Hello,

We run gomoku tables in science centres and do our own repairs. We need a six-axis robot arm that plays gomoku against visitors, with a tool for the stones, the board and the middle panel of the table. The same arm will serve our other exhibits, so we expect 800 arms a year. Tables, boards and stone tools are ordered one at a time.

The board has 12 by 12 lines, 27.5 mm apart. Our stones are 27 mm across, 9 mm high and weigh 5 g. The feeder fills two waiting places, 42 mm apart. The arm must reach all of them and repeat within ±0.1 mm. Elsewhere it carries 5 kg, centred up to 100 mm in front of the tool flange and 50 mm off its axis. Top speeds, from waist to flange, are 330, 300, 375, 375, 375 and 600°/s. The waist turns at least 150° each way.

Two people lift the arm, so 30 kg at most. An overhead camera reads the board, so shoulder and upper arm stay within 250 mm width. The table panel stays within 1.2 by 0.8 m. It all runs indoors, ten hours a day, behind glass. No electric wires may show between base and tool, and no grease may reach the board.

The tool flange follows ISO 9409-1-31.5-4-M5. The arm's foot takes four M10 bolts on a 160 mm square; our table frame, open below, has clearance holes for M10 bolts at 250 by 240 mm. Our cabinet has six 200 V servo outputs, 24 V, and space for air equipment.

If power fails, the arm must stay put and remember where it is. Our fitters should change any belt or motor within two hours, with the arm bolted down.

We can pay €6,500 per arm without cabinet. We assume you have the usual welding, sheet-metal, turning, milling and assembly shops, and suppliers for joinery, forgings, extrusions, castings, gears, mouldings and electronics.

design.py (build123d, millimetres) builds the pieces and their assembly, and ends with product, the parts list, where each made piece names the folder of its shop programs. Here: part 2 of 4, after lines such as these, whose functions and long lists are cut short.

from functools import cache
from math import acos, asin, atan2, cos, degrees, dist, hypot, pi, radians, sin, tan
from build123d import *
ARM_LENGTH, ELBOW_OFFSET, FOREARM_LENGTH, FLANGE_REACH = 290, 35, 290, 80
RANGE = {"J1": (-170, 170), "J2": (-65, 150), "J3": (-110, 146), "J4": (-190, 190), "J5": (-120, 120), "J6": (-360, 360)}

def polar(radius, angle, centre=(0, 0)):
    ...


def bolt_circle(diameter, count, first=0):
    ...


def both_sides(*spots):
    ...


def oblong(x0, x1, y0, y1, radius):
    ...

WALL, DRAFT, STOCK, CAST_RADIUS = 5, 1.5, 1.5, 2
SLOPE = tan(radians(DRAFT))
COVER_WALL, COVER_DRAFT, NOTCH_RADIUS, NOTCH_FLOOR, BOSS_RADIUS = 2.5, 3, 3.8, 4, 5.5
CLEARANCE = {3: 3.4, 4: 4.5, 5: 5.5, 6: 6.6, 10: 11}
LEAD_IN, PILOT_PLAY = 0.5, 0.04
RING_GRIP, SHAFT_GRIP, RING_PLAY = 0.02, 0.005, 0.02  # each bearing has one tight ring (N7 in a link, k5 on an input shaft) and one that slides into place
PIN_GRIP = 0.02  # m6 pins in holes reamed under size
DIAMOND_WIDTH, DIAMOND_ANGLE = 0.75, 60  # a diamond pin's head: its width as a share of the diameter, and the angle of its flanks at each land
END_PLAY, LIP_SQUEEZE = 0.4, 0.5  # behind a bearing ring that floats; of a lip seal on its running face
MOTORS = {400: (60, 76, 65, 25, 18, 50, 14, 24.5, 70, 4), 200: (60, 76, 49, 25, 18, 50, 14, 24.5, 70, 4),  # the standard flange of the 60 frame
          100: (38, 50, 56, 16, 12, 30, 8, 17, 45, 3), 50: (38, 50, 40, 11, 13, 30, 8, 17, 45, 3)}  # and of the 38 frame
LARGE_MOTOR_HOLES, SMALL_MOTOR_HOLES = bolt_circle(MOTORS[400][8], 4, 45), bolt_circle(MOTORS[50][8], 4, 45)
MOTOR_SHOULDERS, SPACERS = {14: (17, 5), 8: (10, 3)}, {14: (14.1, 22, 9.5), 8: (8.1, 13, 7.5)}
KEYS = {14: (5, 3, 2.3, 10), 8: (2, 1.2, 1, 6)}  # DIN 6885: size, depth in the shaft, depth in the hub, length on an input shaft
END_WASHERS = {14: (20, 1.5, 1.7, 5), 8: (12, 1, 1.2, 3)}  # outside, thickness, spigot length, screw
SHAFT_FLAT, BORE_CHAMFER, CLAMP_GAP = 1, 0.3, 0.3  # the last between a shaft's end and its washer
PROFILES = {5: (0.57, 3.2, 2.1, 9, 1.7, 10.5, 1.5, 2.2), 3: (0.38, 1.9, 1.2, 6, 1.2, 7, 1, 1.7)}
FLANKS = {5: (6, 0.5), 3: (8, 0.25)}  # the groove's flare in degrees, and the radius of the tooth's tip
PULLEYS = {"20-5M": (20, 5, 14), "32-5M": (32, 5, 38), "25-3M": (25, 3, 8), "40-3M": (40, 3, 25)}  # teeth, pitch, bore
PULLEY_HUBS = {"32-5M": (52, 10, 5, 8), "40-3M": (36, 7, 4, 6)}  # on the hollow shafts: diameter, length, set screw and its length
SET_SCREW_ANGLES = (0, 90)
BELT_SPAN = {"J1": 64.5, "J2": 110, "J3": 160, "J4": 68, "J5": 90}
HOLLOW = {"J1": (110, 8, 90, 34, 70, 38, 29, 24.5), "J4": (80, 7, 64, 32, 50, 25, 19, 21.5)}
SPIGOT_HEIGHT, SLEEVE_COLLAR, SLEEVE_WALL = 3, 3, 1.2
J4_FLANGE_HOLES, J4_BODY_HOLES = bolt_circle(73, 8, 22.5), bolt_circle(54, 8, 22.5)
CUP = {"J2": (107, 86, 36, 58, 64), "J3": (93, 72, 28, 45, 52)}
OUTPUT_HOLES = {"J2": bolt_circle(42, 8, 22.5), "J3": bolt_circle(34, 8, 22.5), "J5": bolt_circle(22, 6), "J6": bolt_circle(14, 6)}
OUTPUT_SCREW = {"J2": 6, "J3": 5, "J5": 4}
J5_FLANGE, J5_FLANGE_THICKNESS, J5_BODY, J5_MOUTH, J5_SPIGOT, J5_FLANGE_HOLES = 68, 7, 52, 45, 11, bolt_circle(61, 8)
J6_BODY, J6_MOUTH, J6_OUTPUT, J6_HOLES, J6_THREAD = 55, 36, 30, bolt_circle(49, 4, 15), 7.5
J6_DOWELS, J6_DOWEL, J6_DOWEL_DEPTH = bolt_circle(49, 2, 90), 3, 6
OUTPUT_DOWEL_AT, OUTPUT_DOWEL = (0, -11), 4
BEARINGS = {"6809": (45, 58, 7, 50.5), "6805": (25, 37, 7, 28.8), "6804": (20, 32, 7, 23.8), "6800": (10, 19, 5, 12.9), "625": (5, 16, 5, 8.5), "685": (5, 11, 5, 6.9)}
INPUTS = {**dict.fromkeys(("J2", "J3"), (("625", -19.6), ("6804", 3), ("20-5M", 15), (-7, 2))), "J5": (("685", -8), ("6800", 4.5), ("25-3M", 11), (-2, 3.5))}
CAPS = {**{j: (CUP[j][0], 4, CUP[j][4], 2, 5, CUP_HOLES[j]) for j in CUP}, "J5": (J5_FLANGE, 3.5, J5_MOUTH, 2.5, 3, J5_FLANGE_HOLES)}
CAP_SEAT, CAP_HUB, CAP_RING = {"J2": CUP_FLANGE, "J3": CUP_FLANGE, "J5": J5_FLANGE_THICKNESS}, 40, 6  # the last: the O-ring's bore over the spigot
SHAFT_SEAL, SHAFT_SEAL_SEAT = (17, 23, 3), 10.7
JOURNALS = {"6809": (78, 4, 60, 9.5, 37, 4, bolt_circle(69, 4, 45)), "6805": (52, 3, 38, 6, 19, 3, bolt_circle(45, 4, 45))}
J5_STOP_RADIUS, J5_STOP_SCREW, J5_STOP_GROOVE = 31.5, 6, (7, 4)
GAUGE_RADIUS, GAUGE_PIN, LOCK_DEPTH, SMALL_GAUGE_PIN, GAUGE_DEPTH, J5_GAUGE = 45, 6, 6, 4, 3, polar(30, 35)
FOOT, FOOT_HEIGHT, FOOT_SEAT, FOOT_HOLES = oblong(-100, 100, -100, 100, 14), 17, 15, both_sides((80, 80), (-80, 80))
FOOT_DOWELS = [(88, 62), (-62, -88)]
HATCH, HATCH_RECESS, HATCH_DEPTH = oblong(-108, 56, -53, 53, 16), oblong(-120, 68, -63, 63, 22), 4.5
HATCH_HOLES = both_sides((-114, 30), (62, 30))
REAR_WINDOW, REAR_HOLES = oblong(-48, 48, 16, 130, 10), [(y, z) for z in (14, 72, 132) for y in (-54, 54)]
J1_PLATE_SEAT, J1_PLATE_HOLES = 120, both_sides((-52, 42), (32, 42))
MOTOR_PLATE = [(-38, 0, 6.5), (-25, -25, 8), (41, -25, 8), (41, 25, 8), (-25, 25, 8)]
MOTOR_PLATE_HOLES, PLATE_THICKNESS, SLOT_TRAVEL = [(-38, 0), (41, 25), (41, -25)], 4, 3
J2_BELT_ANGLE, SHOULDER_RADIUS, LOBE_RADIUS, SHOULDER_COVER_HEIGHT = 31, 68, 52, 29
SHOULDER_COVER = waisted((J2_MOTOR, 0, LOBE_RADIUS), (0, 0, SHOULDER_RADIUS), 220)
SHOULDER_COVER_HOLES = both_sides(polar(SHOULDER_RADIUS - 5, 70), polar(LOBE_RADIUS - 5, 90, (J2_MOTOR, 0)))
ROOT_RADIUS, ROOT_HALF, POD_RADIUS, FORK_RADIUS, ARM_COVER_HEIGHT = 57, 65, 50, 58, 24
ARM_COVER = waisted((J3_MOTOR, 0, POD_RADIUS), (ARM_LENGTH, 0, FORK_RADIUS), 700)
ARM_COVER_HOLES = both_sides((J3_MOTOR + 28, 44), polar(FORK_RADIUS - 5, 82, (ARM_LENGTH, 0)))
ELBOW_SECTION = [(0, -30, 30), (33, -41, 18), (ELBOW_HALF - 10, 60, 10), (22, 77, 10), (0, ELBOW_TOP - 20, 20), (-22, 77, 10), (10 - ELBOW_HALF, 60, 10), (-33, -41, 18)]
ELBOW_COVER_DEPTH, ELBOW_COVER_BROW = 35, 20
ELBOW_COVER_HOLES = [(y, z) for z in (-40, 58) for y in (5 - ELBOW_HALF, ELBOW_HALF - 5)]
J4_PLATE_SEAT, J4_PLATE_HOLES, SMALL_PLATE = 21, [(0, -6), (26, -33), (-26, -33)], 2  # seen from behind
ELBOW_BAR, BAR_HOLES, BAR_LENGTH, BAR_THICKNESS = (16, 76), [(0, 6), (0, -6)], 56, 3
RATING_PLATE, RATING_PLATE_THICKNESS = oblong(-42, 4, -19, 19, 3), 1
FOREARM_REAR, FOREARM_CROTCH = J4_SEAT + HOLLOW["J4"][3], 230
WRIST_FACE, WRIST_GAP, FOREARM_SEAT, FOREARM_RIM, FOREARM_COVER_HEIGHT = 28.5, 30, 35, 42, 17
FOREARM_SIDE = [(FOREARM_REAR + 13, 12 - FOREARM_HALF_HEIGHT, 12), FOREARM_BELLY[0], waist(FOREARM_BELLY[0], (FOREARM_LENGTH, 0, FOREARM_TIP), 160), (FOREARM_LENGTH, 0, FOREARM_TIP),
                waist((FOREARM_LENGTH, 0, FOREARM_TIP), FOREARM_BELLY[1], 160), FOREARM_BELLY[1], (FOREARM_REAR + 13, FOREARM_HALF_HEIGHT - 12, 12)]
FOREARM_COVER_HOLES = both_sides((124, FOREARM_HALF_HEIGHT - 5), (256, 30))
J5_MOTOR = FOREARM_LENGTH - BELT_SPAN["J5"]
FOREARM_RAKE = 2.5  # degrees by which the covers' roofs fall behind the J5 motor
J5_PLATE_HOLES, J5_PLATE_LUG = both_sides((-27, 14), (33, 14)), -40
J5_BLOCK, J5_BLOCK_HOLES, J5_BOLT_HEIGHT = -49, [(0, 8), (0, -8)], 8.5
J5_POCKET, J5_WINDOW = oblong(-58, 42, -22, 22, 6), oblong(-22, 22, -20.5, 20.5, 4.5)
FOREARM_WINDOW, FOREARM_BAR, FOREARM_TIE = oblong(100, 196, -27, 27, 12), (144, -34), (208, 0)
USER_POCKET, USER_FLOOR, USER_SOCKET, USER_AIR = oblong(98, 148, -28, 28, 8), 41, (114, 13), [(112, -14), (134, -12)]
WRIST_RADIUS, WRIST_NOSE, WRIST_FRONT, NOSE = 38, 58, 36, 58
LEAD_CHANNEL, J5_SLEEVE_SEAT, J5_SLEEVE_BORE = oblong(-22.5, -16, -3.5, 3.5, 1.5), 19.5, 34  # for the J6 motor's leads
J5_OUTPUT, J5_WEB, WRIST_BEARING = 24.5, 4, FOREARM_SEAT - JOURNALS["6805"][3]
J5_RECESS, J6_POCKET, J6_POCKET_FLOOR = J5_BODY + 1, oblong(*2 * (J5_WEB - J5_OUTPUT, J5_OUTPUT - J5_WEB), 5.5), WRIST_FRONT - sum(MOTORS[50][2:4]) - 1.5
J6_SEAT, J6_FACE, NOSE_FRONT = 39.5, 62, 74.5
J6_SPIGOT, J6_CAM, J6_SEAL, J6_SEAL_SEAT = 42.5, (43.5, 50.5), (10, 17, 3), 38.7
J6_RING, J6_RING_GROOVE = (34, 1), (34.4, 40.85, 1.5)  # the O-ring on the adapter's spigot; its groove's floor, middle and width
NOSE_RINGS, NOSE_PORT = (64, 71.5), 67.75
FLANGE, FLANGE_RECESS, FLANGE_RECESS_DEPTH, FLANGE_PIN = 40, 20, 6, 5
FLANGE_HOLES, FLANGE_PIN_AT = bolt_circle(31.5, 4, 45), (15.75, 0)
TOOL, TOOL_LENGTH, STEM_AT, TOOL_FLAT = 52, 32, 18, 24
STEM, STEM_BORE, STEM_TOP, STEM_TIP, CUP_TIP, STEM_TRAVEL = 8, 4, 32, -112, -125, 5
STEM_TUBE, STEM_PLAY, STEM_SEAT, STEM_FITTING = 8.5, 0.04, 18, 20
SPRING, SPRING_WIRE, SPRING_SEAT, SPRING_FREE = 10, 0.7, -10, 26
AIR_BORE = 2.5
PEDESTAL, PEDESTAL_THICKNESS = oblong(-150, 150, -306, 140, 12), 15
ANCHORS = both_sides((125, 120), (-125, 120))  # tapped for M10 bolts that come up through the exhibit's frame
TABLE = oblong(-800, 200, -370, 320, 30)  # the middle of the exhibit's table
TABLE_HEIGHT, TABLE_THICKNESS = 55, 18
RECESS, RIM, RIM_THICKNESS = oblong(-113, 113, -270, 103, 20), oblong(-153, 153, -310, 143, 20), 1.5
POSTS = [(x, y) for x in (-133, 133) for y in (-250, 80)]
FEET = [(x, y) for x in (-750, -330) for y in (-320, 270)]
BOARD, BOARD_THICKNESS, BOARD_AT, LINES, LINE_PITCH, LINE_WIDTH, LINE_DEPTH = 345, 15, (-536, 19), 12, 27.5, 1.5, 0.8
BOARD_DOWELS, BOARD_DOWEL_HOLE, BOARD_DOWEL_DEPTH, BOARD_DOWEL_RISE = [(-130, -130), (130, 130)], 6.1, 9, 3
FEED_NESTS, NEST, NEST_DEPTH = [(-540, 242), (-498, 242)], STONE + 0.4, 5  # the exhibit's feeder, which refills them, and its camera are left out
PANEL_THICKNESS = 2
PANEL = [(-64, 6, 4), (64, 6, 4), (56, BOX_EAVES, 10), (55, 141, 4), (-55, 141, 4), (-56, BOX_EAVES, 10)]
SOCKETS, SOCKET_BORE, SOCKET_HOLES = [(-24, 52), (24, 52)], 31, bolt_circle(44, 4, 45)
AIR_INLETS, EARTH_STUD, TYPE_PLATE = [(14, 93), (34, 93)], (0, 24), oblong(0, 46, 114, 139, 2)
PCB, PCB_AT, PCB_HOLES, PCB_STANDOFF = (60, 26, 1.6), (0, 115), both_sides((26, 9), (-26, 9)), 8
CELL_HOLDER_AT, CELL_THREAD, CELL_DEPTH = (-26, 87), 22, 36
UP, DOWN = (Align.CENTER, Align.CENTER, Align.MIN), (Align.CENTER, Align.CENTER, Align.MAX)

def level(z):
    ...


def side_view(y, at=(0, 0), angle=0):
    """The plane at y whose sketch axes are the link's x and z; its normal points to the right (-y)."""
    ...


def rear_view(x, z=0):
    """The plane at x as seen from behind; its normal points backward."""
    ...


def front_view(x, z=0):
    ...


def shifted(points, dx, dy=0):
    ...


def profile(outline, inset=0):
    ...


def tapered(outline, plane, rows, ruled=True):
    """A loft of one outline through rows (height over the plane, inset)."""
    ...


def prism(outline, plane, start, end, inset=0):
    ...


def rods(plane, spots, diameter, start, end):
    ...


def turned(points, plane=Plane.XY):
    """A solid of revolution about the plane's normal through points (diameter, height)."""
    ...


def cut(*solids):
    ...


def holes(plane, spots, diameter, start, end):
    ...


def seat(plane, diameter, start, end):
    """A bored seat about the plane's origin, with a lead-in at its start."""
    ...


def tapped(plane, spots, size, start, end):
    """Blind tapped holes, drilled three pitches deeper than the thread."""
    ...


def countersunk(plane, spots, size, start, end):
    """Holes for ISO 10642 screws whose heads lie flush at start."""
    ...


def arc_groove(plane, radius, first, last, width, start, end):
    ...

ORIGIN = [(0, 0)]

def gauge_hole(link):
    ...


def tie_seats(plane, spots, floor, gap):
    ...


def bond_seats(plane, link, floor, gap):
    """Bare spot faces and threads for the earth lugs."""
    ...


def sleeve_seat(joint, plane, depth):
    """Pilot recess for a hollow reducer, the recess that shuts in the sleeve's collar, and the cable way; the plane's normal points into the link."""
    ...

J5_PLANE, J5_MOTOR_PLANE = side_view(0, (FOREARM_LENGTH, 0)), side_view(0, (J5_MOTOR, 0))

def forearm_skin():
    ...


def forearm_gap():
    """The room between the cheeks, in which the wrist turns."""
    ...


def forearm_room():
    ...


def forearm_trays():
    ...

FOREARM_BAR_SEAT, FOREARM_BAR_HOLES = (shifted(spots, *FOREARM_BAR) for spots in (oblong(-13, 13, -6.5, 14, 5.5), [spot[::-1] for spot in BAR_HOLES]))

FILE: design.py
def make_forearm():
    middle, (journal, _, pilot, _, _, screw, spots) = side_view(0), JOURNALS["6805"]
    with BuildPart() as forearm:
        add(forearm_skin())
        cut(forearm_gap(), forearm_room(), *forearm_trays())
        for side in (1, -1):
            holes(J5_MOTOR_PLANE, ORIGIN, 400, side * FOREARM_RIM, side * (FOREARM_RIM + 3))
            tapped(middle, FOREARM_COVER_HOLES, 3, side * FOREARM_RIM, side * (FOREARM_RIM - 7.5))
        # J4 flange seat
        holes(front_view(FOREARM_REAR), ORIGIN, 200, 0, -8)
        sleeve_seat("J4", front_view(FOREARM_REAR), 11)
        tapped(front_view(FOREARM_REAR), J4_FLANGE_HOLES, 3, 0, 6)
        gauge_hole("forearm")
        # left cheek: J5 reducer, motor plate and tension block
        holes(J5_PLANE, ORIGIN, J5_FLANGE + 1, -FOREARM_SEAT, -FOREARM_RIM)
        seat(J5_PLANE, J5_BODY, -FOREARM_SEAT, -WRIST_GAP)
        holes(J5_PLANE, J5_FLANGE_HOLES, 3, -FOREARM_SEAT, -WRIST_GAP)
        cut(prism(J5_POCKET, J5_MOTOR_PLANE, -FOREARM_SEAT, -FOREARM_RIM), prism(J5_WINDOW, J5_MOTOR_PLANE, -WRIST_GAP, -FOREARM_RIM))
        holes(J5_MOTOR_PLANE, J5_PLATE_HOLES + shifted(J5_BLOCK_HOLES, J5_BLOCK), 3, -FOREARM_SEAT, -WRIST_GAP)
        # right cheek: journal, stop screw, gauge hole, cable holds and earth lugs
        holes(J5_PLANE, ORIGIN, journal + 2, FOREARM_SEAT, FOREARM_RIM)
        seat(J5_PLANE, pilot, FOREARM_SEAT, WRIST_GAP)
        holes(J5_PLANE, spots, screw, FOREARM_SEAT, WRIST_GAP)
        holes(J5_PLANE, [(-J5_STOP_RADIUS, 0)], 12, FOREARM_SEAT, FOREARM_RIM)
        holes(J5_PLANE, [(-J5_STOP_RADIUS, 0)], J5_STOP_SCREW, FOREARM_SEAT, WRIST_GAP)
        holes(J5_PLANE, [J5_GAUGE], SMALL_GAUGE_PIN, FOREARM_RIM, WRIST_GAP)
        tie_seats(middle, [FOREARM_TIE], FOREARM_SEAT, WRIST_GAP)
        cut(prism(FOREARM_BAR_SEAT, middle, FOREARM_SEAT, FOREARM_RIM))
        holes(middle, FOREARM_BAR_HOLES, 3, FOREARM_SEAT, WRIST_GAP)
        bond_seats(middle, "forearm", FOREARM_SEAT, WRIST_GAP)
        # pocket for the user socket and the air outlets
        cut(prism(USER_POCKET, level(USER_FLOOR), 0, 15))
        holes(level(USER_FLOOR), [USER_SOCKET], 16, 0, -WALL - 1)
        holes(level(USER_FLOOR), USER_AIR, 10, 0, -WALL - 1)
    return forearm.part


# ================================================================ wrist body
@cache
def wrist_skin():
    half, barrel = WRIST_FACE + STOCK, 2 * WRIST_RADIUS
    with BuildPart() as skin:
        add(turned([(0, -half), (barrel - 4, -half), (barrel, 4 - half), (barrel + 2, 0), (barrel, half - 4), (barrel - 4, half), (0, half)], side_view(0)))
        add(turned([(0, 0), (WRIST_NOSE, 0), (WRIST_NOSE, WRIST_FRONT + STOCK), (0, WRIST_FRONT + 4)], front_view(0)))
    return skin.part


@cache
def wrist_room():
    frame, _, _, _, encoder = MOTORS[50][:5]
    with BuildPart() as room:
        add(prism(J6_POCKET, front_view(0), J6_POCKET_FLOOR, WRIST_FRONT + 14, STOCK))
        add(prism(LEAD_CHANNEL, front_view(0), 0, WRIST_FRONT + 14))
        add(rods(front_view(0), ORIGIN, frame - 1, J6_POCKET_FLOOR - encoder, 0))
        add(rods(side_view(0), ORIGIN, 30, 0, WRIST_FACE + 15))
    return room.part


def make_wrist_body():
    middle, (_, outside, width, _) = side_view(0), BEARINGS["6805"]
    with BuildPart() as wrist:
        add(wrist_skin())
        cut(wrist_room())
        for side in (1, -1):
            holes(middle, ORIGIN, 100, side * WRIST_FACE, side * (WRIST_FACE + 3))
        holes(front_view(WRIST_FRONT), ORIGIN, 100, 0, 6)
        cut(prism(J6_POCKET, front_view(0), J6_POCKET_FLOOR, WRIST_FRONT))
        tapped(front_view(WRIST_FRONT), J6_HOLES, 3, 0, -J6_THREAD)
        holes(front_view(WRIST_FRONT), J6_DOWELS, J6_DOWEL - PIN_GRIP, 0, -J6_DOWEL_DEPTH)
        holes(middle, ORIGIN, J5_RECESS, -WRIST_FACE, -J5_OUTPUT)
        seat(middle, J5_SPIGOT, -J5_OUTPUT, J5_WEB - J5_OUTPUT)
        countersunk(middle, OUTPUT_HOLES["J5"], OUTPUT_SCREW["J5"], J5_WEB - J5_OUTPUT, -J5_OUTPUT)
        seat(middle, outside - RING_GRIP, WRIST_FACE, WRIST_BEARING - width)
        holes(middle, ORIGIN, J5_SLEEVE_BORE, WRIST_FACE, J5_SLEEVE_SEAT)
        holes(middle, [J5_GAUGE], SMALL_GAUGE_PIN, WRIST_FACE, WRIST_FACE - GAUGE_DEPTH)
        gauge_hole("wrist")
        arc_groove(middle, J5_STOP_RADIUS, *[180 + limit for limit in RANGE["J5"]], J5_STOP_GROOVE[0], WRIST_FACE, WRIST_FACE - J5_STOP_GROOVE[1])
    return wrist.part


# ================================================================ moulded covers, rim on z = 0
# Outline, screws with the way their notch opens, roof line (along, height), the plane it is drawn in, edge radius
def notches(spots, outward):
    return [(spot, outward(spot)) for spot in spots]


def sideways(spot):
    return 90 if spot[1] > 0 else -90


COVERS = {
    "shoulder": (SHOULDER_COVER, notches(SHOULDER_COVER_HOLES, sideways),
                 [(-170, SHOULDER_COVER_HEIGHT - 5), (-82, SHOULDER_COVER_HEIGHT - 5), (-58, SHOULDER_COVER_HEIGHT), (30, SHOULDER_COVER_HEIGHT), (80, SHOULDER_COVER_HEIGHT - 9)], Plane.XZ, 8),
    "arm": (ARM_COVER, notches(ARM_COVER_HOLES, sideways),
            [(70, ARM_COVER_HEIGHT - 6), (112, ARM_COVER_HEIGHT), (ARM_LENGTH + 22, ARM_COVER_HEIGHT), (ARM_LENGTH + 70, ARM_COVER_HEIGHT - 11)], Plane.XZ, 7),
    "forearm": (FOREARM_SIDE, notches(FOREARM_COVER_HOLES, sideways),
                [(60, FOREARM_COVER_HEIGHT - (J5_MOTOR - 60) * tan(radians(FOREARM_RAKE))), (J5_MOTOR, FOREARM_COVER_HEIGHT), (FOREARM_LENGTH + 17, FOREARM_COVER_HEIGHT), (FOREARM_LENGTH + 50, FOREARM_COVER_HEIGHT - 4)], Plane.XZ, 7),
    "elbow": (ELBOW_SECTION, notches(ELBOW_COVER_HOLES, lambda spot: 0 if spot[0] > 0 else 180),
              [(-70, ELBOW_COVER_BROW), (-38, ELBOW_COVER_DEPTH), (42, ELBOW_COVER_DEPTH), (95, ELBOW_COVER_BROW)], Plane.YZ, 6),
}


@cache
def cover_body(name, wall=0):
    """A cover as a solid lump, or with a wall the room inside it."""
    outline, screws, roof, view, edge = COVERS[name]
    top, lean = max(height for _, height in roof) + 1, tan(radians(COVER_DRAFT))
    with BuildPart() as body:
        add(tapered(outline, level(0), [(0, wall), (top, wall + lean * top)]))
        with BuildSketch(view) as side:
            Polygon((roof[0][0], -1), (roof[-1][0], -1), *[(along, height - wall) for along, height in roof[::-1]], align=None)
            fillet([v for v in side.vertices() if roof[0][0] + 1 < v.X < roof[-1][0] - 1], 40)
        extrude(amount=400, both=True, mode=Mode.INTERSECT)
        crown = [face for face in body.faces() if face.normal_at().Z > 0.7]
        fillet([e for face in crown for e in face.edges() if sum(e in other.edges() for other in crown) == 1], edge - wall)
        for spot, way in screws:
            radius = NOTCH_RADIUS + 0.8 * wall
            cut(tapered([(*spot, radius), (*polar(14, way, spot), radius + 1)], level(0), [(-1 if wall else NOTCH_FLOOR, 0), (top, -SLOPE * top)]))
        if not wall:
            cut(*[Pos(*spot) * turned([(0, 0), (CLEARANCE[3], 0), (CLEARANCE[3] + 0.2, NOTCH_FLOOR), (0, NOTCH_FLOOR)]) for spot, _ in screws])
    return body.part


def cover(name):
    with BuildPart() as shell:
        add(cover_body(name))
        cut(cover_body(name, COVER_WALL))
    return shell.part


def make_shoulder_cover():
    return cover("shoulder")


def make_arm_cover():
    return cover("arm")


def make_forearm_cover():
    return cover("forearm")


def make_elbow_cover():
    return cover("elbow")


# ================================================================ belt drives
def tip_radius(kind):
    teeth, pitch, _ = PULLEYS[kind]
    return round(teeth * pitch / (2 * pi) - PROFILES[pitch][0], 2)


def pulley_length(kind):
    return sum(PROFILES[PULLEYS[kind][1]][5:7])


def hub_length(kind):
    return PULLEY_HUBS[kind][1] if kind in PULLEY_HUBS else 0


def tooth_outline(kind):
    """HTD grooves, the first on +x: a rounded tip, the root between flared flanks, a rounded tip, and the land."""
    teeth, pitch, _ = PULLEYS[kind]
    (groove, depth), (flare, corner), tip = PROFILES[pitch][1:3], FLANKS[pitch], tip_radius(kind)
    root = tip - depth + groove / 2
    half = flare + degrees(asin((groove / 2 + corner - root * sin(radians(flare))) / (tip - corner)))
    return [arc for angle in (360 * k / teeth for k in range(teeth))
            for arc in ((*polar(tip - corner, angle - half), corner), (*polar(root, angle), -groove / 2), (*polar(tip - corner, angle + half), corner), (0, 0, tip))]


def hub_keyway(bore, start, end):
    size, _, depth, _ = KEYS[bore]
    with Locations((0, 0, start)):
        Box(bore / 2 + depth, size, end - start, align=(Align.MIN, Align.CENTER, Align.MIN), mode=Mode.SUBTRACT)


def set_screw_planes(kind):
    """Each one's normal runs out along a set screw, from the pulley's axis."""
    return [Plane((0, 0, -hub_length(kind) / 2), (0, 0, 1), (*polar(1, -angle), 0)) for angle in SET_SCREW_ANGLES]


def pulley(kind):
    """One flange, at z = 0; the two pulleys of a belt face opposite ways. A hub lies behind the flange; a pulley without one is keyed."""
    _, pitch, bore = PULLEYS[kind]
    (flange, rise), tip, length = PROFILES[pitch][6:], tip_radius(kind), pulley_length(kind)
    with BuildPart() as wheel:
        Cylinder(tip + rise, flange, align=UP)
        add(prism(tooth_outline(kind), level(0), flange, length))
        if kind in PULLEY_HUBS:
            hub, _, size, _ = PULLEY_HUBS[kind]
            Cylinder(hub / 2, hub_length(kind), align=DOWN)
            for plane in set_screw_planes(kind):
                holes(plane, ORIGIN, size, 0, hub / 2)
        else:
            hub_keyway(bore, 0, length)
        cut(turned([(0, length), (bore + 2 * BORE_CHAMFER, length), (bore, length - BORE_CHAMFER), (bore, -hub_length(kind)), (0, -hub_length(kind))]))
    return wheel.part


def spacer(shaft):
    bore, outside, length = SPACERS[shaft]
    with BuildPart() as tube:
        Cylinder(outside / 2, length, align=UP)
        Hole(bore / 2)
        hub_keyway(shaft, 0, length)
    return tube.part


def make_large_spacer():
    return spacer(14)


def make_small_spacer():
    return spacer(8)


def end_washer_profile(shaft):
    """Its spigot enters the pulley at z = 0, and its screw draws the pulley against the shaft's shoulder."""
    outside, thickness, spigot, size = END_WASHERS[shaft]
    head, hole, pilot = 2.24 * size, CLEARANCE[size], shaft - 0.1
    return ([(pilot - 2 * BORE_CHAMFER, -spigot), (pilot, BORE_CHAMFER - spigot), (pilot, 0), (outside, 0), (outside, thickness)],
            [(hole, -spigot), (hole, thickness - (head - hole) / 2), (head, thickness)])


def end_washer(shaft):
    with BuildPart() as washer:
        add(solid_of(*end_washer_profile(shaft)))
    return washer.part


def make_large_end_washer():
    return end_washer(14)


def make_small_end_washer():
    return end_washer(8)


def make_pulley_20():
    return pulley("20-5M")


def make_pulley_32():
    return pulley("32-5M")


def make_pulley_25():
    return pulley("25-3M")


def make_pulley_40():
    return pulley("40-3M")


def belt(joint, driver, driven):
    """Round the driven pulley at the origin and the motor's on -x."""
    pitch, span = PULLEYS[driver][1], BELT_SPAN[joint]
    _, groove, depth, width, back = PROFILES[pitch][:5]
    wheels = [(-span, 0, tip_radius(driver)), (0, 0, tip_radius(driven))]
    with BuildPart() as loop:
        with BuildSketch():
            add(profile(wheels, -back))
            add(profile(wheels), mode=Mode.SUBTRACT)
            with Locations(*both_sides(*[(-x, wheels[1][2] + (wheels[0][2] - wheels[1][2]) * x / span) for x in range(4 * pitch, int(span) - 3 * pitch, pitch)])):
                Rectangle(0.8 * groove, 1.5 * depth)
        extrude(amount=width)
    return loop.part


def flat(diameter, start, end, angle=0):
    """A flat on a shaft."""
    with Locations(Rot(0, 0, angle) * Pos(diameter - SHAFT_FLAT, 0, start)):
        Box(diameter, diameter, end - start, align=UP, mode=Mode.SUBTRACT)


def input_diameter(joint):
    return PULLEYS[INPUTS[joint][2][0]][2]


def input_steps(joint):
    """Diameter, from, to: pilot seat, its shoulder, wave generator seat, collar, bearing seat, at J2 and J3 the seal's track, which the bearing clears on its way on, and pulley seat."""
    (pilot, low), (bearing, middle), (wheel, high), (first, last) = INPUTS[joint]
    (small, _, narrow, _), (bore, _, width, over), shaft = BEARINGS[pilot], BEARINGS[bearing], input_diameter(joint)
    diameters, starts = zip((small + SHAFT_GRIP, low), (small + 1.6, low + narrow), (shaft - 0.03, first - 0.5), (round(over - 1), last), (bore + SHAFT_GRIP, middle),
                            *[(SHAFT_SEAL[0], middle + width)] * (joint in CUP), (shaft - 0.02, high))
    return list(zip(diameters, starts, [*starts[1:], high + pulley_length(wheel) - END_WASHERS[shaft][2] - CLAMP_GAP]))


def input_shaft_profile(joint):
    """Both ends, and each step beyond the collar, have a lead-in."""
    (d0, z0, z1), *steps = input_steps(joint)
    return [(d0 - 2 * LEAD_IN, z0), (d0, z0 + LEAD_IN), (d0, z1), *[(d, z) for d, *ends in steps[:3] for z in ends],
            *[corner for d, start, end in steps[3:] for corner in ((d, start), (d, end - LEAD_IN), (d - LEAD_IN, end))]]


def key_seat(joint):
    """The floor of an input shaft's keyway, at the middle of its key; the plane's x runs along the shaft."""
    shaft = input_diameter(joint)
    _, depth, _, length = KEYS[shaft]
    return Plane((shaft / 2 - depth, 0, INPUTS[joint][2][1] + 0.2 + length / 2), (0, 0, 1), (1, 0, 0))


def solid_of(outside, inside=None):
    """A turned piece from its outside and its bore, both with z rising."""
    return turned(outside + (inside or [(0, outside[0][1]), (0, outside[-1][1])])[::-1])


def input_shaft(joint):
    outline, diameter = input_shaft_profile(joint), input_diameter(joint)
    (size, _, _, length), screw, (first, last) = KEYS[diameter], END_WASHERS[diameter][3], INPUTS[joint][3]
    with BuildPart() as shaft:
        add(solid_of(outline))
        flat(diameter, first - 1, last - 0.5)
        with BuildSketch(key_seat(joint)):
            with Locations((size / 2, 0)):
                SlotOverall(length + size, size)
        extrude(amount=size, mode=Mode.SUBTRACT)
        tapped(level(outline[-1][1]), ORIGIN, screw, 0, -screw - 5)
    return shaft.part


def make_input_shaft():
    return input_shaft("J2")


def make_j5_input_shaft():
    return input_shaft("J5")


def input_cap_profile(joint):
    """With z = 0 on the reducer's seat. Its bore holds the bearing and, at J2 and J3, the shaft seal behind it."""
    flange, thickness, mouth, length = CAPS[joint][:4]
    (bearing, low), top, face, spigot = INPUTS[joint][1], INPUTS[joint][2][1] - 0.5, CAP_SEAT[joint], mouth - PILOT_PLAY
    _, outside, width, _ = BEARINGS[bearing]
    inner_hub, outer_hub = ([(CAP_HUB, z) for z in ends if joint in CUP] for ends in ((low, face - length), (face + thickness, top)))
    (track, seal), relief, seal_end = SHAFT_SEAL[:2], SHAFT_SEAL_SEAT - BORE_CHAMFER, SHAFT_SEAL_SEAT + SHAFT_SEAL[2]
    behind = ([(outside - 3, relief), (seal + 2 * BORE_CHAMFER, relief), (seal, SHAFT_SEAL_SEAT), (seal, seal_end), (track + 2, seal_end), (track + 2, top)] if joint in CUP
              else [(outside - 3, top)])
    return ([*inner_hub, (spigot - 2 * BORE_CHAMFER, face - length), (spigot, face - length + BORE_CHAMFER), (spigot, face), (flange, face), (flange, face + thickness), *outer_hub],
            [(outside + 2 * LEAD_IN, low), (outside + RING_PLAY, low + LEAD_IN), (outside + RING_PLAY, low + width), (outside - 3, low + width), *behind])


def input_cap(joint):
    _, thickness, _, _, screw, spots = CAPS[joint]
    with BuildPart() as cap:
        add(solid_of(*input_cap_profile(joint)))
        holes(level(CAP_SEAT[joint]), spots, CLEARANCE[screw], 0, thickness)
    return cap.part


def make_j2_input_cap():
    return input_cap("J2")


def make_j3_input_cap():
    return input_cap("J3")


def make_j5_input_cap():
    return input_cap("J5")


def journal_profile(bearing):
    """It slides into its bearing's inner ring, which floats on it: the reducer's bearing alone places the link."""
    flange, thickness, pilot, length, bore = JOURNALS[bearing][:5]
    shaft, collar, tip, step = BEARINGS[bearing][0] - RING_PLAY, BEARINGS[bearing][3] - 0.5, -length - BEARINGS[bearing][2], 1.5 - length
    return ([(shaft - 2 * LEAD_IN, tip), (shaft, tip + LEAD_IN), (shaft, END_PLAY - length), (collar, END_PLAY - length), (collar, step), (pilot - 1, step), (pilot - PILOT_PLAY, step + LEAD_IN),
             (pilot - PILOT_PLAY, 0), (flange, 0), (flange, thickness)],
            [(bore + 3, tip), (bore, tip + 1.5), (bore, thickness - 1.5), (bore + 3, thickness)])


def jacking_holes(bearing):
    """Two threads by which the journal's own screws push it out."""
    return bolt_circle(2 * hypot(*JOURNALS[bearing][6][0]), 2, 90)


def journal(bearing):
    _, thickness, _, _, _, screw, spots = JOURNALS[bearing]
    with BuildPart() as hollow:
        add(solid_of(*journal_profile(bearing)))
        holes(level(0), spots, CLEARANCE[screw], 0, thickness)
        holes(level(0), jacking_holes(bearing), screw, 0, thickness)
    return hollow.part


def make_arm_journal():
    return journal("6809")


def make_wrist_journal():
    return journal("6805")


def sleeve_profile(joint):
    _, _, _, length, _, shaft, bore, overhang = HOLLOW[joint]
    tube, tip = bore - 1, -SPIGOT_HEIGHT - length - overhang - 0.5
    way = tube - 2 * SLEEVE_WALL
    return ([(tube - 0.6, tip), (tube, tip + 0.3), (tube, 0), (shaft + 5.9, 0), (shaft + 5.9, SLEEVE_COLLAR)], [(way, tip), (way, SLEEVE_COLLAR - 2), (way + 4, SLEEVE_COLLAR)])


def sleeve(joint):
    with BuildPart() as tube:
        add(solid_of(*sleeve_profile(joint)))
    return tube.part


def make_j1_sleeve():
    return sleeve("J1")


def make_j4_sleeve():
    return sleeve("J4")


def j5_sleeve_profile():
    """It turns with the wrist and lines the journal; z = 0 on the face of its collar, toward the J6 motor."""
    tube, tip, collar = JOURNALS["6805"][4] - 1, J5_SLEEVE_SEAT - FOREARM_SEAT - JOURNALS["6805"][1], J5_SLEEVE_BORE + 0.08
    way = tube - 2 * SLEEVE_WALL
    return [(tube - 0.6, tip), (tube, tip + 0.3), (tube, -2), (collar, -2), (collar, -0.3), (collar - 0.6, 0)], [(way, tip), (way, -LEAD_IN), (way + 2 * LEAD_IN, 0)]


def make_j5_sleeve():
    with BuildPart() as tube:
        add(solid_of(*j5_sleeve_profile()))
    return tube.part


# ================================================================ laser-cut plates
def blank(outline, rounds=(), slots=(), slot_angle=0):
    """A flat with round holes [(spots, diameter)] and tensioning slots [(spots, width)]."""
    with BuildSketch() as sketch:
        add(profile(outline))
        for spots, diameter in rounds:
            with Locations(*spots):
                Circle(diameter / 2, mode=Mode.SUBTRACT)
        for spots, width in slots:
            with Locations(*spots):
                SlotCenterToCenter(SLOT_TRAVEL, width, rotation=slot_angle, mode=Mode.SUBTRACT)
    return sketch.sketch


def plate(sketch, thickness):
    with BuildPart() as sheet:
        extrude(sketch, thickness, dir=(0, 0, 1))
    return sheet.part


def bent_lug(root, way, width, height, thickness):
    """A lug that leaves the plate at x = root toward way (1 or -1) and bends up on a radius of one thickness."""
    with BuildPart() as lug:
        with BuildSketch(Plane((root, 0, 2 * thickness), (way, 0, 0), (0, -way, 0))):
            Circle(2 * thickness)
            Circle(thickness, mode=Mode.SUBTRACT)
            Rectangle(2 * thickness, 2 * thickness, align=(Align.MIN, Align.MAX), mode=Mode.INTERSECT)
            with Locations((thickness, 0)):
                Rectangle(thickness, height - 2 * thickness, align=Align.MIN)
            with Locations((0, -thickness)):
                Rectangle(2 * thickness, thickness, align=Align.MAX)
        extrude(amount=width / 2, both=True)
    return lug.part


LARGE_MOTOR_FACE = [(ORIGIN, MOTORS[400][5] + 0.4), (LARGE_MOTOR_HOLES, CLEARANCE[4])]
SMALL_MOTOR_FACE = [(ORIGIN, MOTORS[50][5] + 0.4), (SMALL_MOTOR_HOLES, CLEARANCE[3])]
J1_TONGUE = (40, 1, 10, 88, PLATE_THICKNESS)  # the harness is tied to it
J5_LUG = (J5_PLATE_LUG + 2 * SMALL_PLATE, -1, 12, J5_BOLT_HEIGHT + 4, SMALL_PLATE)
J4_TONGUE, TIE_EYE, TIE_EYE_HEIGHT = (23, 1, 10, 44, BAR_THICKNESS), 4, 31  # it holds the harness on the J4 axis


def motor_plate_blank():
    return blank(MOTOR_PLATE, LARGE_MOTOR_FACE, [(MOTOR_PLATE_HOLES, CLEARANCE[4])])


def j1_plate_blank():
    half = [(-27, 25, 8), (8, 42, 8), (99, 42, 8), (99, 32, 8), (44, 16, -8)]
    return blank([(x, -y, r) for x, y, r in half] + half[::-1], LARGE_MOTOR_FACE, [(shifted(J1_PLATE_HOLES, BELT_SPAN["J1"]), CLEARANCE[5])])


def j4_plate_blank():
    half = [(16, -16, 4), (26, -2, 6), (26, 3, 6), (3, 28.5, 6)]
    outline = half + [(-x, y, r) for x, y, r in half[::-1]]
    return blank(outline, SMALL_MOTOR_FACE, [(shifted(J4_PLATE_HOLES, 0, BELT_SPAN["J4"] - ELBOW_OFFSET), CLEARANCE[4])], 90)

def j5_plate_blank():
    return blank(oblong(-34, 40, -20, 20, 5), SMALL_MOTOR_FACE, [(J5_PLATE_HOLES, CLEARANCE[3])])


def cable_bar_blank():
    half = [(-1, 7, 4), (1, 7, 4), (7.5, 9, -2), (BAR_LENGTH - 5.5, 5, -1.5), (BAR_LENGTH - 2, 10, 2)]
    return blank([(x, -y, r) for x, y, r in half] + half[::-1], [(BAR_HOLES, CLEARANCE[3])])


def cable_bracket_blank():
    root, _, width, _, _ = J4_TONGUE
    half = [(-1, 7, 4), (1, 7, 4), (7.5, width / 2 + 2, -2), (root - 3, width / 2 - 2, 2)]
    return blank([(x, -y, r) for x, y, r in half] + half[::-1], [(BAR_HOLES, CLEARANCE[3])])


def bottom_cover_blank():
    return blank([(x, y, r - 0.5) for x, y, r in HATCH_RECESS], [(HATCH_HOLES, CLEARANCE[3])])


SOCKET_SCREWS = [spot for socket in SOCKETS for spot in shifted(SOCKET_HOLES, *socket)]


def connector_plate_blank():
    return blank(PANEL, [(REAR_HOLES, CLEARANCE[4]), (SOCKETS, SOCKET_BORE), (SOCKET_SCREWS, CLEARANCE[3]), (AIR_INLETS, 10.4), (shifted(PCB_HOLES, *PCB_AT), 4.2), ([EARTH_STUD], 4),
                         ([CELL_HOLDER_AT], CELL_THREAD + 0.4)])


def make_motor_plate():
    return plate(motor_plate_blank(), PLATE_THICKNESS)


def make_j1_motor_plate():
    with BuildPart() as sheet:
        extrude(j1_plate_blank(), PLATE_THICKNESS, dir=(0, 0, 1))
        add(bent_lug(*J1_TONGUE))
    return sheet.part


def make_j4_motor_plate():
    return plate(j4_plate_blank(), SMALL_PLATE)


def make_j5_motor_plate():
    with BuildPart() as sheet:
        extrude(j5_plate_blank(), SMALL_PLATE, dir=(0, 0, 1))
        add(bent_lug(*J5_LUG))
        holes(front_view(J5_PLATE_LUG, J5_BOLT_HEIGHT), ORIGIN, 3, 0, SMALL_PLATE)
    return sheet.part


def make_cable_bar():
    return plate(cable_bar_blank(), BAR_THICKNESS)


def make_cable_bracket():
    with BuildPart() as sheet:
        extrude(cable_bracket_blank(), BAR_THICKNESS, dir=(0, 0, 1))
        add(bent_lug(*J4_TONGUE))
        holes(front_view(J4_TONGUE[0], TIE_EYE_HEIGHT), ORIGIN, TIE_EYE, 0, 2 * BAR_THICKNESS)
    return sheet.part


def make_bottom_cover():
    return plate(bottom_cover_blank(), PANEL_THICKNESS)


def make_connector_plate():
    return plate(connector_plate_blank(), PANEL_THICKNESS)


NOTICE, NOTICE_THICKNESS = oblong(86, 196, -30, 40, 8), 0.5


def make_notice():
    return plate(blank(NOTICE), NOTICE_THICKNESS)


def make_rating_plate():
    return plate(blank(RATING_PLATE), RATING_PLATE_THICKNESS)


def make_type_plate():
    return plate(blank(TYPE_PLATE), RATING_PLATE_THICKNESS)


def rim_blank():
    return blank(RIM) - profile(RECESS)


def make_rim():
    return plate(rim_blank(), RIM_THICKNESS)


BLOCK, BLOCK_HEIGHT = oblong(-4, 4, -12, 12, 1), 12


def make_tension_block():
    with BuildPart() as block:
        add(prism(BLOCK, level(0), 0, BLOCK_HEIGHT))
        holes(level(0), J5_BLOCK_HOLES, CLEARANCE[3], 0, BLOCK_HEIGHT)
        holes(front_view(0, J5_BOLT_HEIGHT), ORIGIN, CLEARANCE[3], -5, 5)
    return block.part


def make_backup_board():
    with BuildPart() as board:
        Box(*PCB, align=UP)
        holes(level(0), PCB_HOLES, 3.2, 0, PCB[2])
    return board.part


# ================================================================ J6 adapter, nose cap and tool flange; z is the distance from the wrist centre
J6_ADAPTER = ([(NOSE, WRIST_FRONT), (NOSE, J6_SEAT), (J6_MOUTH - PILOT_PLAY, J6_SEAT), (J6_MOUTH - PILOT_PLAY, J6_SPIGOT - BORE_CHAMFER), (J6_MOUTH - 2 * BORE_CHAMFER, J6_SPIGOT)],
              [(MOTORS[50][5] + 1, WRIST_FRONT), (MOTORS[50][5], WRIST_FRONT + LEAD_IN), (MOTORS[50][5], J6_SEAL_SEAT - LEAD_IN), (J6_SEAL[1] + 1, J6_SEAL_SEAT - LEAD_IN), (J6_SEAL[1], J6_SEAL_SEAT),
               (J6_SEAL[1], J6_SEAL_SEAT + J6_SEAL[2]), (J6_SEAL[0] + 3, J6_SEAL_SEAT + J6_SEAL[2]), (J6_SEAL[0] + 3, J6_SPIGOT)])
J6_FRONT, NOSE_BORE, NOSE_GROOVE, GROOVE_WIDTH = J6_FACE - 1.5, FLANGE + 0.2, FLANGE + 2.6, 2
NOSE_CAP = ([(NOSE, J6_SEAT + 0.2), (NOSE, NOSE_FRONT - 1), (NOSE - 2, NOSE_FRONT)],
            [(J6_BODY + 0.7, J6_SEAT + 0.2), (J6_BODY + 0.1, J6_SEAT + 0.5), (J6_BODY + 0.1, J6_FRONT), (NOSE_BORE + 1, J6_FRONT), (NOSE_BORE, J6_FRONT + LEAD_IN), (NOSE_BORE, NOSE_FRONT)])
FLANGE_FLOOR, FLANGE_SCREW_SEAT = FLANGE_REACH - FLANGE_RECESS_DEPTH, FLANGE_REACH - FLANGE_RECESS_DEPTH - 3.2
FLANGE_OUTSIDE = [(FLANGE - 1, J6_FACE), (FLANGE, J6_FACE + LEAD_IN), (FLANGE, FLANGE_REACH - 1), (FLANGE - 1, FLANGE_REACH)]
PORT_DEPTH, CROSS_BORE, FLANGE_COUNTERBORE = 4, 1.8, 5.8


def air_port(radius, z):
    """The plane of an M5 port's spot face on the right of a round body; its normal points outward."""
    return Plane((0.5 - radius, 0, z), (0, 0, 1), (-1, 0, 0))


NOSE_AIR, TOOL_AIR = air_port(NOSE / 2, NOSE_PORT), air_port(TOOL / 2, 9)


def make_j6_adapter():
    """It shuts the reducer's grease room, with a lip seal on the motor's shaft and an O-ring on its spigot."""
    floor, middle, width = J6_RING_GROOVE
    with BuildPart() as adapter:
        add(solid_of(*J6_ADAPTER))
        with BuildSketch(level(middle)):
            Circle(NOSE / 2)
            Circle(floor / 2, mode=Mode.SUBTRACT)
        extrude(amount=width / 2, both=True, mode=Mode.SUBTRACT)
        countersunk(level(0), SMALL_MOTOR_HOLES, 3, J6_SEAT, WRIST_FRONT)
        holes(level(0), J6_HOLES + J6_DOWELS, CLEARANCE[3], WRIST_FRONT, J6_SEAT)  # the pins pass clear, and the spigot alone centres the motor
    return adapter.part


def make_nose_cap():
    """Covers the J6 reducer and seals on the flange; the groove between its O-rings passes the vacuum at any angle."""
    with BuildPart() as cap:
        add(solid_of(*NOSE_CAP))
        for z in (*NOSE_RINGS, NOSE_PORT):
            holes(level(z), ORIGIN, NOSE_GROOVE, -GROOVE_WIDTH / 2, GROOVE_WIDTH / 2)
        holes(level(0), J6_HOLES, CLEARANCE[3], J6_FRONT, NOSE_FRONT)
        holes(NOSE_AIR, ORIGIN, 10, 0, 1)
        tapped(NOSE_AIR, ORIGIN, 5, 0, -PORT_DEPTH)
        holes(NOSE_AIR, ORIGIN, CROSS_BORE, 0, -9)
    return cap.part


def make_tool_flange():
    face = level(FLANGE_REACH)
    with BuildPart() as flange:
        add(solid_of(FLANGE_OUTSIDE))
        seat(face, FLANGE_RECESS, 0, -FLANGE_RECESS_DEPTH)
        seat(level(J6_FACE), J6_OUTPUT, 0, 2)
        tapped(face, FLANGE_HOLES, 5, 0, -8)
        holes(face, [FLANGE_PIN_AT], FLANGE_PIN, 0, -7)
        holes(level(0), OUTPUT_HOLES["J6"], CLEARANCE[3], J6_FACE, FLANGE_FLOOR)
        holes(level(0), OUTPUT_HOLES["J6"], FLANGE_COUNTERBORE, FLANGE_SCREW_SEAT, FLANGE_FLOOR)
        holes(level(J6_FACE + 2), [OUTPUT_DOWEL_AT], OUTPUT_DOWEL - PIN_GRIP, 0, OUTPUT_DOWEL)
        holes(level(0), ORIGIN, AIR_BORE, NOSE_PORT - 1.5, FLANGE_FLOOR)
        holes(side_view(0, (0, NOSE_PORT)), ORIGIN, CROSS_BORE, 0, -FLANGE)
    return flange.part


# ================================================================ suction tool; z = 0 on the flange, y up
TOOL_SPIGOT, TOOL_SPIGOT_END, TOOL_SCREW_SEAT, TOOL_PIN_DEPTH = FLANGE_RECESS - PILOT_PLAY, 0.2 - FLANGE_RECESS_DEPTH, 24, 7.5
TOOL_PIN_SHANK = 7
TOOL_RING, TOOL_RING_FLOOR = 6, 1.2 - FLANGE_RECESS_DEPTH  # the face O-ring seals inside the circle of the J6 output screws
TOOL_OUTSIDE = [(TOOL_SPIGOT - 1, TOOL_SPIGOT_END), (TOOL_SPIGOT, TOOL_SPIGOT_END + LEAD_IN), (TOOL_SPIGOT, 0), (TOOL, 0), (TOOL, TOOL_LENGTH - 2), (TOOL - 4, TOOL_LENGTH)]
CLIP_GROOVE, CLIP_WIDTH, CLIP_TOP = 7, 0.95, -TOOL_FLAT - STEM_TRAVEL  # DIN 6799-7


def make_tool_body():
    stem = side_view(0, (0, STEM_AT))
    with BuildPart() as body:
        add(solid_of(TOOL_OUTSIDE))
        holes(level(0), ORIGIN, TOOL_RING, TOOL_SPIGOT_END, TOOL_RING_FLOOR)
        holes(level(0), FLANGE_HOLES, CLEARANCE[5], 0, TOOL_LENGTH)
        holes(level(0), FLANGE_HOLES, 9.5, TOOL_SCREW_SEAT, TOOL_LENGTH)
        holes(level(0), [FLANGE_PIN_AT], FLANGE_PIN - PIN_GRIP, 0, TOOL_PIN_DEPTH)
        holes(level(0), ORIGIN, AIR_BORE, TOOL_SPIGOT_END, TOOL_AIR.origin.Z + 1.5)
        holes(TOOL_AIR, ORIGIN, 10, 0, 1)
        tapped(TOOL_AIR, ORIGIN, 5, 0, -PORT_DEPTH)
        holes(TOOL_AIR, ORIGIN, 2, 0, 0.5 - TOOL / 2)
        for side in (1, -1):
            holes(stem, ORIGIN, STEM_SEAT, side * TOOL_FLAT, side * TOOL)
        holes(stem, ORIGIN, STEM, -TOOL, TOOL)
        holes(stem, ORIGIN, SPRING + 1, -SPRING_SEAT, TOOL)
    return body.part


STEM_GUIDE = STEM - STEM_PLAY
STEM_OUTSIDE = [(STEM_TUBE - 1, STEM_TIP), (STEM_TUBE, STEM_TIP + LEAD_IN), (STEM_TUBE, CLIP_TOP - CLIP_WIDTH), (CLIP_GROOVE, CLIP_TOP - CLIP_WIDTH), (CLIP_GROOVE, CLIP_TOP),
                (STEM_GUIDE, CLIP_TOP), (STEM_GUIDE, TOOL_FLAT), (STEM, TOOL_FLAT + LEAD_IN), (STEM, STEM_TOP - LEAD_IN), (STEM - 1, STEM_TOP)]


def make_stem():
    with BuildPart() as stem:
        add(solid_of(STEM_OUTSIDE, [(STEM_BORE, STEM_TIP), (STEM_BORE, STEM_TOP)]))
    return stem.part


def make_stem_spring():
    return ring(SPRING - 2 * SPRING_WIRE, SPRING, SPRING_SEAT - CLIP_TOP)


# ================================================================ table and board
TABLE_UNDERSIDE = TABLE_HEIGHT - TABLE_THICKNESS
POST, LEG, LEG_BORE, LEG_SCREW_SEAT = 20, 30, 10, 20
BASE_BOLTS, BASE_DOWELS, SERVICE_WINDOW = ([(-y, x, *radius) for x, y, *radius in spots] for spots in (FOOT_HOLES, FOOT_DOWELS, HATCH_RECESS))
BOARD_OUTLINE = oblong(-BOARD / 2, BOARD / 2, -BOARD / 2, BOARD / 2, 3)
GRID = [(k - (LINES - 1) / 2) * LINE_PITCH for k in range(LINES)]


def make_pedestal_plate():
    """Its window lets the J1 belt and motor out while the arm stays bolted down."""
    with BuildPart() as pedestal:
        add(prism(PEDESTAL, level(0), 0, PEDESTAL_THICKNESS))
        holes(level(0), BASE_BOLTS + ANCHORS, 10, 0, PEDESTAL_THICKNESS)
        countersunk(level(0), POSTS, 5, 0, PEDESTAL_THICKNESS)
        holes(level(0), BASE_DOWELS, 6 - PIN_GRIP, 0, PEDESTAL_THICKNESS)
        cut(prism(SERVICE_WINDOW, level(0), 0, PEDESTAL_THICKNESS))
    return pedestal.part


def make_table_top():
    top = level(TABLE_THICKNESS)
    with BuildPart() as table:
        add(prism(TABLE, level(0), 0, TABLE_THICKNESS))
        cut(prism(RECESS, level(0), 0, TABLE_THICKNESS))
        holes(top, FEED_NESTS, NEST, 0, -NEST_DEPTH)
        holes(top, shifted(BOARD_DOWELS, *BOARD_AT), BOARD_DOWEL_HOLE, 0, -BOARD_DOWEL_DEPTH)
        holes(level(0), FEET, 3, 0, 14)
        holes(level(0), POSTS, 3.5, 0, 14)
    return table.part


def make_table_post():
    return ring(CLEARANCE[5], POST, TABLE_UNDERSIDE - PEDESTAL_THICKNESS)


def make_table_leg():
    with BuildPart() as leg:
        Cylinder(LEG / 2, TABLE_UNDERSIDE, align=UP)
        add(turned([(0, 0), (LEG_BORE, 0), (LEG_BORE, LEG_SCREW_SEAT - 1), (4.5, LEG_SCREW_SEAT + 1.75), (4.5, TABLE_UNDERSIDE), (0, TABLE_UNDERSIDE)]), mode=Mode.SUBTRACT)
    return leg.part


def make_game_board():
    with BuildPart() as board:
        add(prism(BOARD_OUTLINE, level(0), 0, BOARD_THICKNESS))
        with BuildSketch(level(BOARD_THICKNESS)):
            with Locations(*[(0, y) for y in GRID]):
                SlotCenterToCenter(2 * GRID[-1], LINE_WIDTH)
            with Locations(*[(x, 0) for x in GRID]):
                SlotCenterToCenter(2 * GRID[-1], LINE_WIDTH, rotation=90)
        extrude(amount=-LINE_DEPTH, mode=Mode.SUBTRACT)
        holes(level(0), BOARD_DOWELS, BOARD_DOWEL_HOLE, 0, BOARD_DOWEL_RISE + 1)
    return board.part


# ================================================================ bought parts
def revolved(points):
    with BuildPart() as piece:
        add(turned(points))
    return piece.part


@cache
def ring(bore, outside, height):
    return revolved([(bore, 0), (outside, 0), (outside, height), (bore, height)])


# Head diameter, head height and key, by standard and size
HEADS = {"ISO4762": {3: (5.5, 3, 2.5), 4: (7, 4, 3), 5: (8.5, 5, 4), 6: (10, 6, 5), 10: (16, 10, 8)}, "ISO7380": {3: (5.7, 1.65, 2), 4: (7.6, 2.2, 2.5), 5: (9.5, 2.75, 3)},
         "ISO10642": {3: (6.72, 0, 2), 4: (8.96, 0, 2.5), 5: (11.2, 0, 3)}, "ISO4026": {4: (4, 0, 2), 5: (5, 0, 2.5)}}


@cache
def screw(standard, size, length):
    head, height, key = HEADS[standard][size]
    top = {"ISO4762": [(size, 0), (head, 0), (head, 0.9 * height), (0.9 * head, height)], "ISO7380": [(size, 0), (head, 0), (head, 0.15 * height), (0.8 * head, 0.6 * height), (0.45 * head, height)],
           "ISO10642": [(size, (size - head) / 2), (head, 0)], "ISO4026": [(size, 0)]}[standard]
    with BuildPart() as piece:
        add(turned([(0, -length), (0.78 * size, -length), (size, 0.11 * size - length), *top, (0, height)]))
        with BuildSketch(level(height)):
            RegularPolygon(key / 2, 6, major_radius=False)
        extrude(amount=-0.45 * size, mode=Mode.SUBTRACT)
    return piece.part


@cache
def dowel(size, length):
    return revolved([(0, 0), (0.8 * size, 0), (size, 0.1 * size), (size, length - 0.1 * size), (0.8 * size, length), (0, length)])


def diamond_pin(size, shank, length):
    """The partner of a round dowel or spigot, which lies along x. Its head is relieved that way and bears on two lands."""
    half = DIAMOND_WIDTH * size / 2
    tip = half / tan(radians(DIAMOND_ANGLE / 2))
    with BuildPart() as pin:
        with BuildSketch(level(shank)):
            Polygon((half, 0), (0, tip), (-half, 0), (0, -tip))
        extrude(amount=length - shank)
        add(dowel(size - PILOT_PLAY, length), mode=Mode.INTERSECT)
        add(dowel(size, shank))
    return pin.part


@cache
def parallel_key(size, length):
    with BuildPart() as key:
        with BuildSketch():
            SlotOverall(length, size - 0.02)  # h9
        extrude(amount=size)
    return key.part


@cache
def o_ring(bore, cord):
    with BuildPart() as piece:
        Torus((bore + cord) / 2, cord / 2)
    return piece.part


@cache
def bearing_ring(name, inner):
    bore, outside, width, split = BEARINGS[name]
    race = [(split, 0), (split, 0.3 * width), (split - 1, width / 2), (split, 0.7 * width), (split, width)]
    return revolved([(bore, width), (bore, 0), *race] if inner else [(outside, width), (outside, 0), *[(d + 0.06, z) for d, z in race]])


# ---------------------------------------------------------------- servo motors: flange on z = 0, shaft up
# Short builds made to the robot maker's order: standard flange sizes, but tapped; a cropped shaft with its key; thin brake and encoder; sunk, latching sockets
POWER_SOCKET, ENCODER_SOCKET = (10.3, 7.3, 6.2), (9.2, 4.6, 3.2)  # Micro-Fit 2x3, JST GH 6
LEAD_OUTLET = rear_view(7 - MOTORS[50][0] / 2, -WRIST_FRONT)  # the J6 motor has flying leads, which leave a well on the J5 axis
# Its shaft's shoulder, hardened and ground for the lip seal, runs on to the wave generator: the heights of shoulder and end
J6_SHAFT_END = (J6_CAM[0] - WRIST_FRONT, J6_CAM[1] - WRIST_FRONT - END_WASHERS[8][2] - CLAMP_GAP)


def motor_frame(watts, top, length):
    frame, corners = MOTORS[watts][:2]
    with Locations((0, 0, top)):
        Box(frame, frame, length, align=DOWN)
        Cylinder(corners / 2, length, align=DOWN, mode=Mode.INTERSECT)


def motor_sockets(watts, side_exit=False):
    """The mouths of the power and the encoder socket, each with its normal outward and its row along x."""
    frame, _, stator, brake, encoder = MOTORS[watts][:5]
    if watts <= 100:
        return [(rear_view(-frame / 2, 6 - stator), POWER_SOCKET), (rear_view(2 - frame / 2, -stator - brake - 4), ENCODER_SOCKET)]
    if side_exit:
        return [(Plane((-frame / 2, y, -stator - brake - encoder / 2), (0, 1, 0), (-1, 0, 0)), size) for y, size in ((-12, POWER_SOCKET), (12, ENCODER_SOCKET))]
    return [(Plane((x, 0, -stator - brake - encoder), (0, 1, 0), (0, 0, -1)), size) for x, size in ((-16, POWER_SOCKET), (4, ENCODER_SOCKET))]


def cut_sockets(sockets):
    for mouth, size in sockets:
        with Locations(mouth):
            Box(*size, align=DOWN, mode=Mode.SUBTRACT)


@cache
def motor_stator(watts, leads=False):
    frame, _, length, _, _, pilot, shaft, _, circle, size = MOTORS[watts]
    with BuildPart() as stator:
        motor_frame(watts, 0, length)
        Cylinder((pilot - PILOT_PLAY) / 2, frame / 20, align=UP)
        holes(level(0), ORIGIN, shaft + 0.04, 0, -length)
        holes(level(0), ORIGIN, MOTOR_SHOULDERS[shaft][0] + 0.06, 5, -8)
        holes(level(0), ORIGIN, frame / 2 + 1, -8, 6 - length)
        holes(level(0), bolt_circle(circle, 4, 45), size, 0, -8)
        if leads:
            holes(LEAD_OUTLET, ORIGIN, 6, 0, frame)
        elif watts <= 100:
            cut_sockets(motor_sockets(watts)[:1])
    return stator.part


@cache
def motor_rotor(watts, shaft_end=None):
    frame, _, length, brake, _, _, shaft, reach = MOTORS[watts][:8]
    tail, d, (shoulder, step), (key, depth, _, _), screw = -length - brake - 3, shaft - 0.02, MOTOR_SHOULDERS[shaft], KEYS[shaft], END_WASHERS[shaft][3]
    step, reach = shaft_end or (step, reach)
    edge = [(shoulder, step - LEAD_IN), (shoulder - 0.4, step)] if shaft_end else [(shoulder, step)]
    with BuildPart() as rotor:
        add(solid_of([(d, tail), (d, 6.2 - length), (frame / 2, 6.2 - length), (frame / 2, -8.2), (shoulder, -8.2), *edge, (d, step), (d, reach - LEAD_IN), (d - 1, reach)]))
        add(Plane((shaft / 2 - depth, 0, (step + reach) / 2), (0, 0, 1), (1, 0, 0)) * parallel_key(key, reach - step - 1.5))
        tapped(level(reach), ORIGIN, screw, 0, -screw - 5)
    return rotor.part


@cache
def motor_brake(watts):
    _, _, stator, length, _, _, shaft = MOTORS[watts][:7]
    with BuildPart() as brake:
        motor_frame(watts, -stator, length)
        holes(level(-stator), ORIGIN, shaft + 1, 0, -length)
    return brake.part


@cache
def motor_encoder(watts, side_exit=False, leads=False):
    frame, _, stator, brake, length, _, shaft = MOTORS[watts][:7]
    top = level(-stator - brake)
    with BuildPart() as encoder:
        if watts > 100:
            motor_frame(watts, -stator - brake, length)
            cut_sockets(motor_sockets(watts, side_exit))
        else:
            add(rods(top, ORIGIN, frame - 4, 0, -length))
            cut_sockets([] if leads else motor_sockets(watts)[1:])
        holes(top, ORIGIN, shaft + 1, 0, -4)
    return encoder.part


# ---------------------------------------------------------------- strain wave reducers: seat on z = 0
def race(diameter, z, depth=3):
    """The V of a crossed roller bearing on a turned outline, z rising."""
    return [(diameter, z - 1.5), (diameter + depth, z), (diameter, z + 1.5)]


def drilled(points, *patterns):
    with BuildPart() as piece:
        add(turned(points))
        for pattern in patterns:
            holes(level(0), *pattern)
    return piece.part


def flatted(points, shaft, start, end):
    """A shaft with a flat for each of its pulley's set screws."""
    with BuildPart() as piece:
        add(turned(points))
        for angle in SET_SCREW_ANGLES:
            flat(shaft, start, end, angle)
    return piece.part


def keyed_cam(outside, bore, start, end, keyway=False):
    """A wave generator whose bore has a flat or a keyway."""
    with BuildPart() as cam:
        with BuildSketch(level(start)):
            Circle(outside / 2)
            Circle(bore / 2, mode=Mode.SUBTRACT)
        extrude(amount=end - start)
        if keyway:
            hub_keyway(bore, start, end)
        else:
            with Locations((bore / 2 - SHAFT_FLAT, 0, start + 1)):
                Box(2, bore, end - start - 2, align=(Align.MIN, Align.CENTER, Align.MIN))
    return cam.part


def hollow_reducer(joint, flange_holes, body_holes, size, wheel):
    """Circular spline, flexspline with the output flange, and wave generator on its hollow shaft."""
    flange, thickness, body, length, spigot, shaft, bore, overhang = HOLLOW[joint]
    teeth, d, top, stop = round(0.72 * body), body - PILOT_PLAY, length + SPIGOT_HEIGHT, pulley_length(wheel) + hub_length(wheel) - overhang
    spline = drilled([(shaft + 4.06, 0), (d - 1, 0), (d, LEAD_IN), *race(d, length - 4.5, -3), (d, length - 2.2), (teeth, length - 2.2), (teeth, 4), (shaft + 4.06, 4)], (body_holes, size, 0, 2.5 * size))
    output = drilled([(flange, length), (flange, length - thickness), (d + 0.06, length - thickness), *race(d + 0.06, length - 4.5, -3), (d + 0.06, length - 2), (teeth - 0.2, length - 2), (teeth - 0.2, 5),
                      (teeth - 1.4, 5), (teeth - 1.4, length - 2), (shaft + 0.04, length - 2), (shaft + 0.04, top), (spigot - 1, top), (spigot - PILOT_PLAY, top - LEAD_IN), (spigot - PILOT_PLAY, length)],
                     (flange_holes, CLEARANCE[size], length - thickness, length))
    wave = flatted([(bore, -overhang), (shaft - 1, -overhang), (shaft - 0.02, LEAD_IN - overhang), (shaft - 0.02, stop), (shaft + 4, stop), (shaft + 4, 4.2), (teeth - 1.6, 4.2), (teeth - 1.6, 15), (shaft + 4, 15),
                    (shaft + 4, length - 2.2), (shaft - 0.02, length - 2.2), (shaft - 0.02, top - 1), (bore, top - 1)], shaft, -overhang, stop)
    return spline, output, wave


def flexspline(output, face, thickness, teeth, mouth):
    """From the output's face round to the inside of the cup's bottom."""
    d, back = output - PILOT_PLAY, face + thickness
    return [(d - 1, face), (d, face + LEAD_IN), *race(d, back - 3), (d, back), (teeth - 0.2, back), (teeth - 0.2, mouth), (teeth - 1.4, mouth), (teeth - 1.4, back + 0.6)]
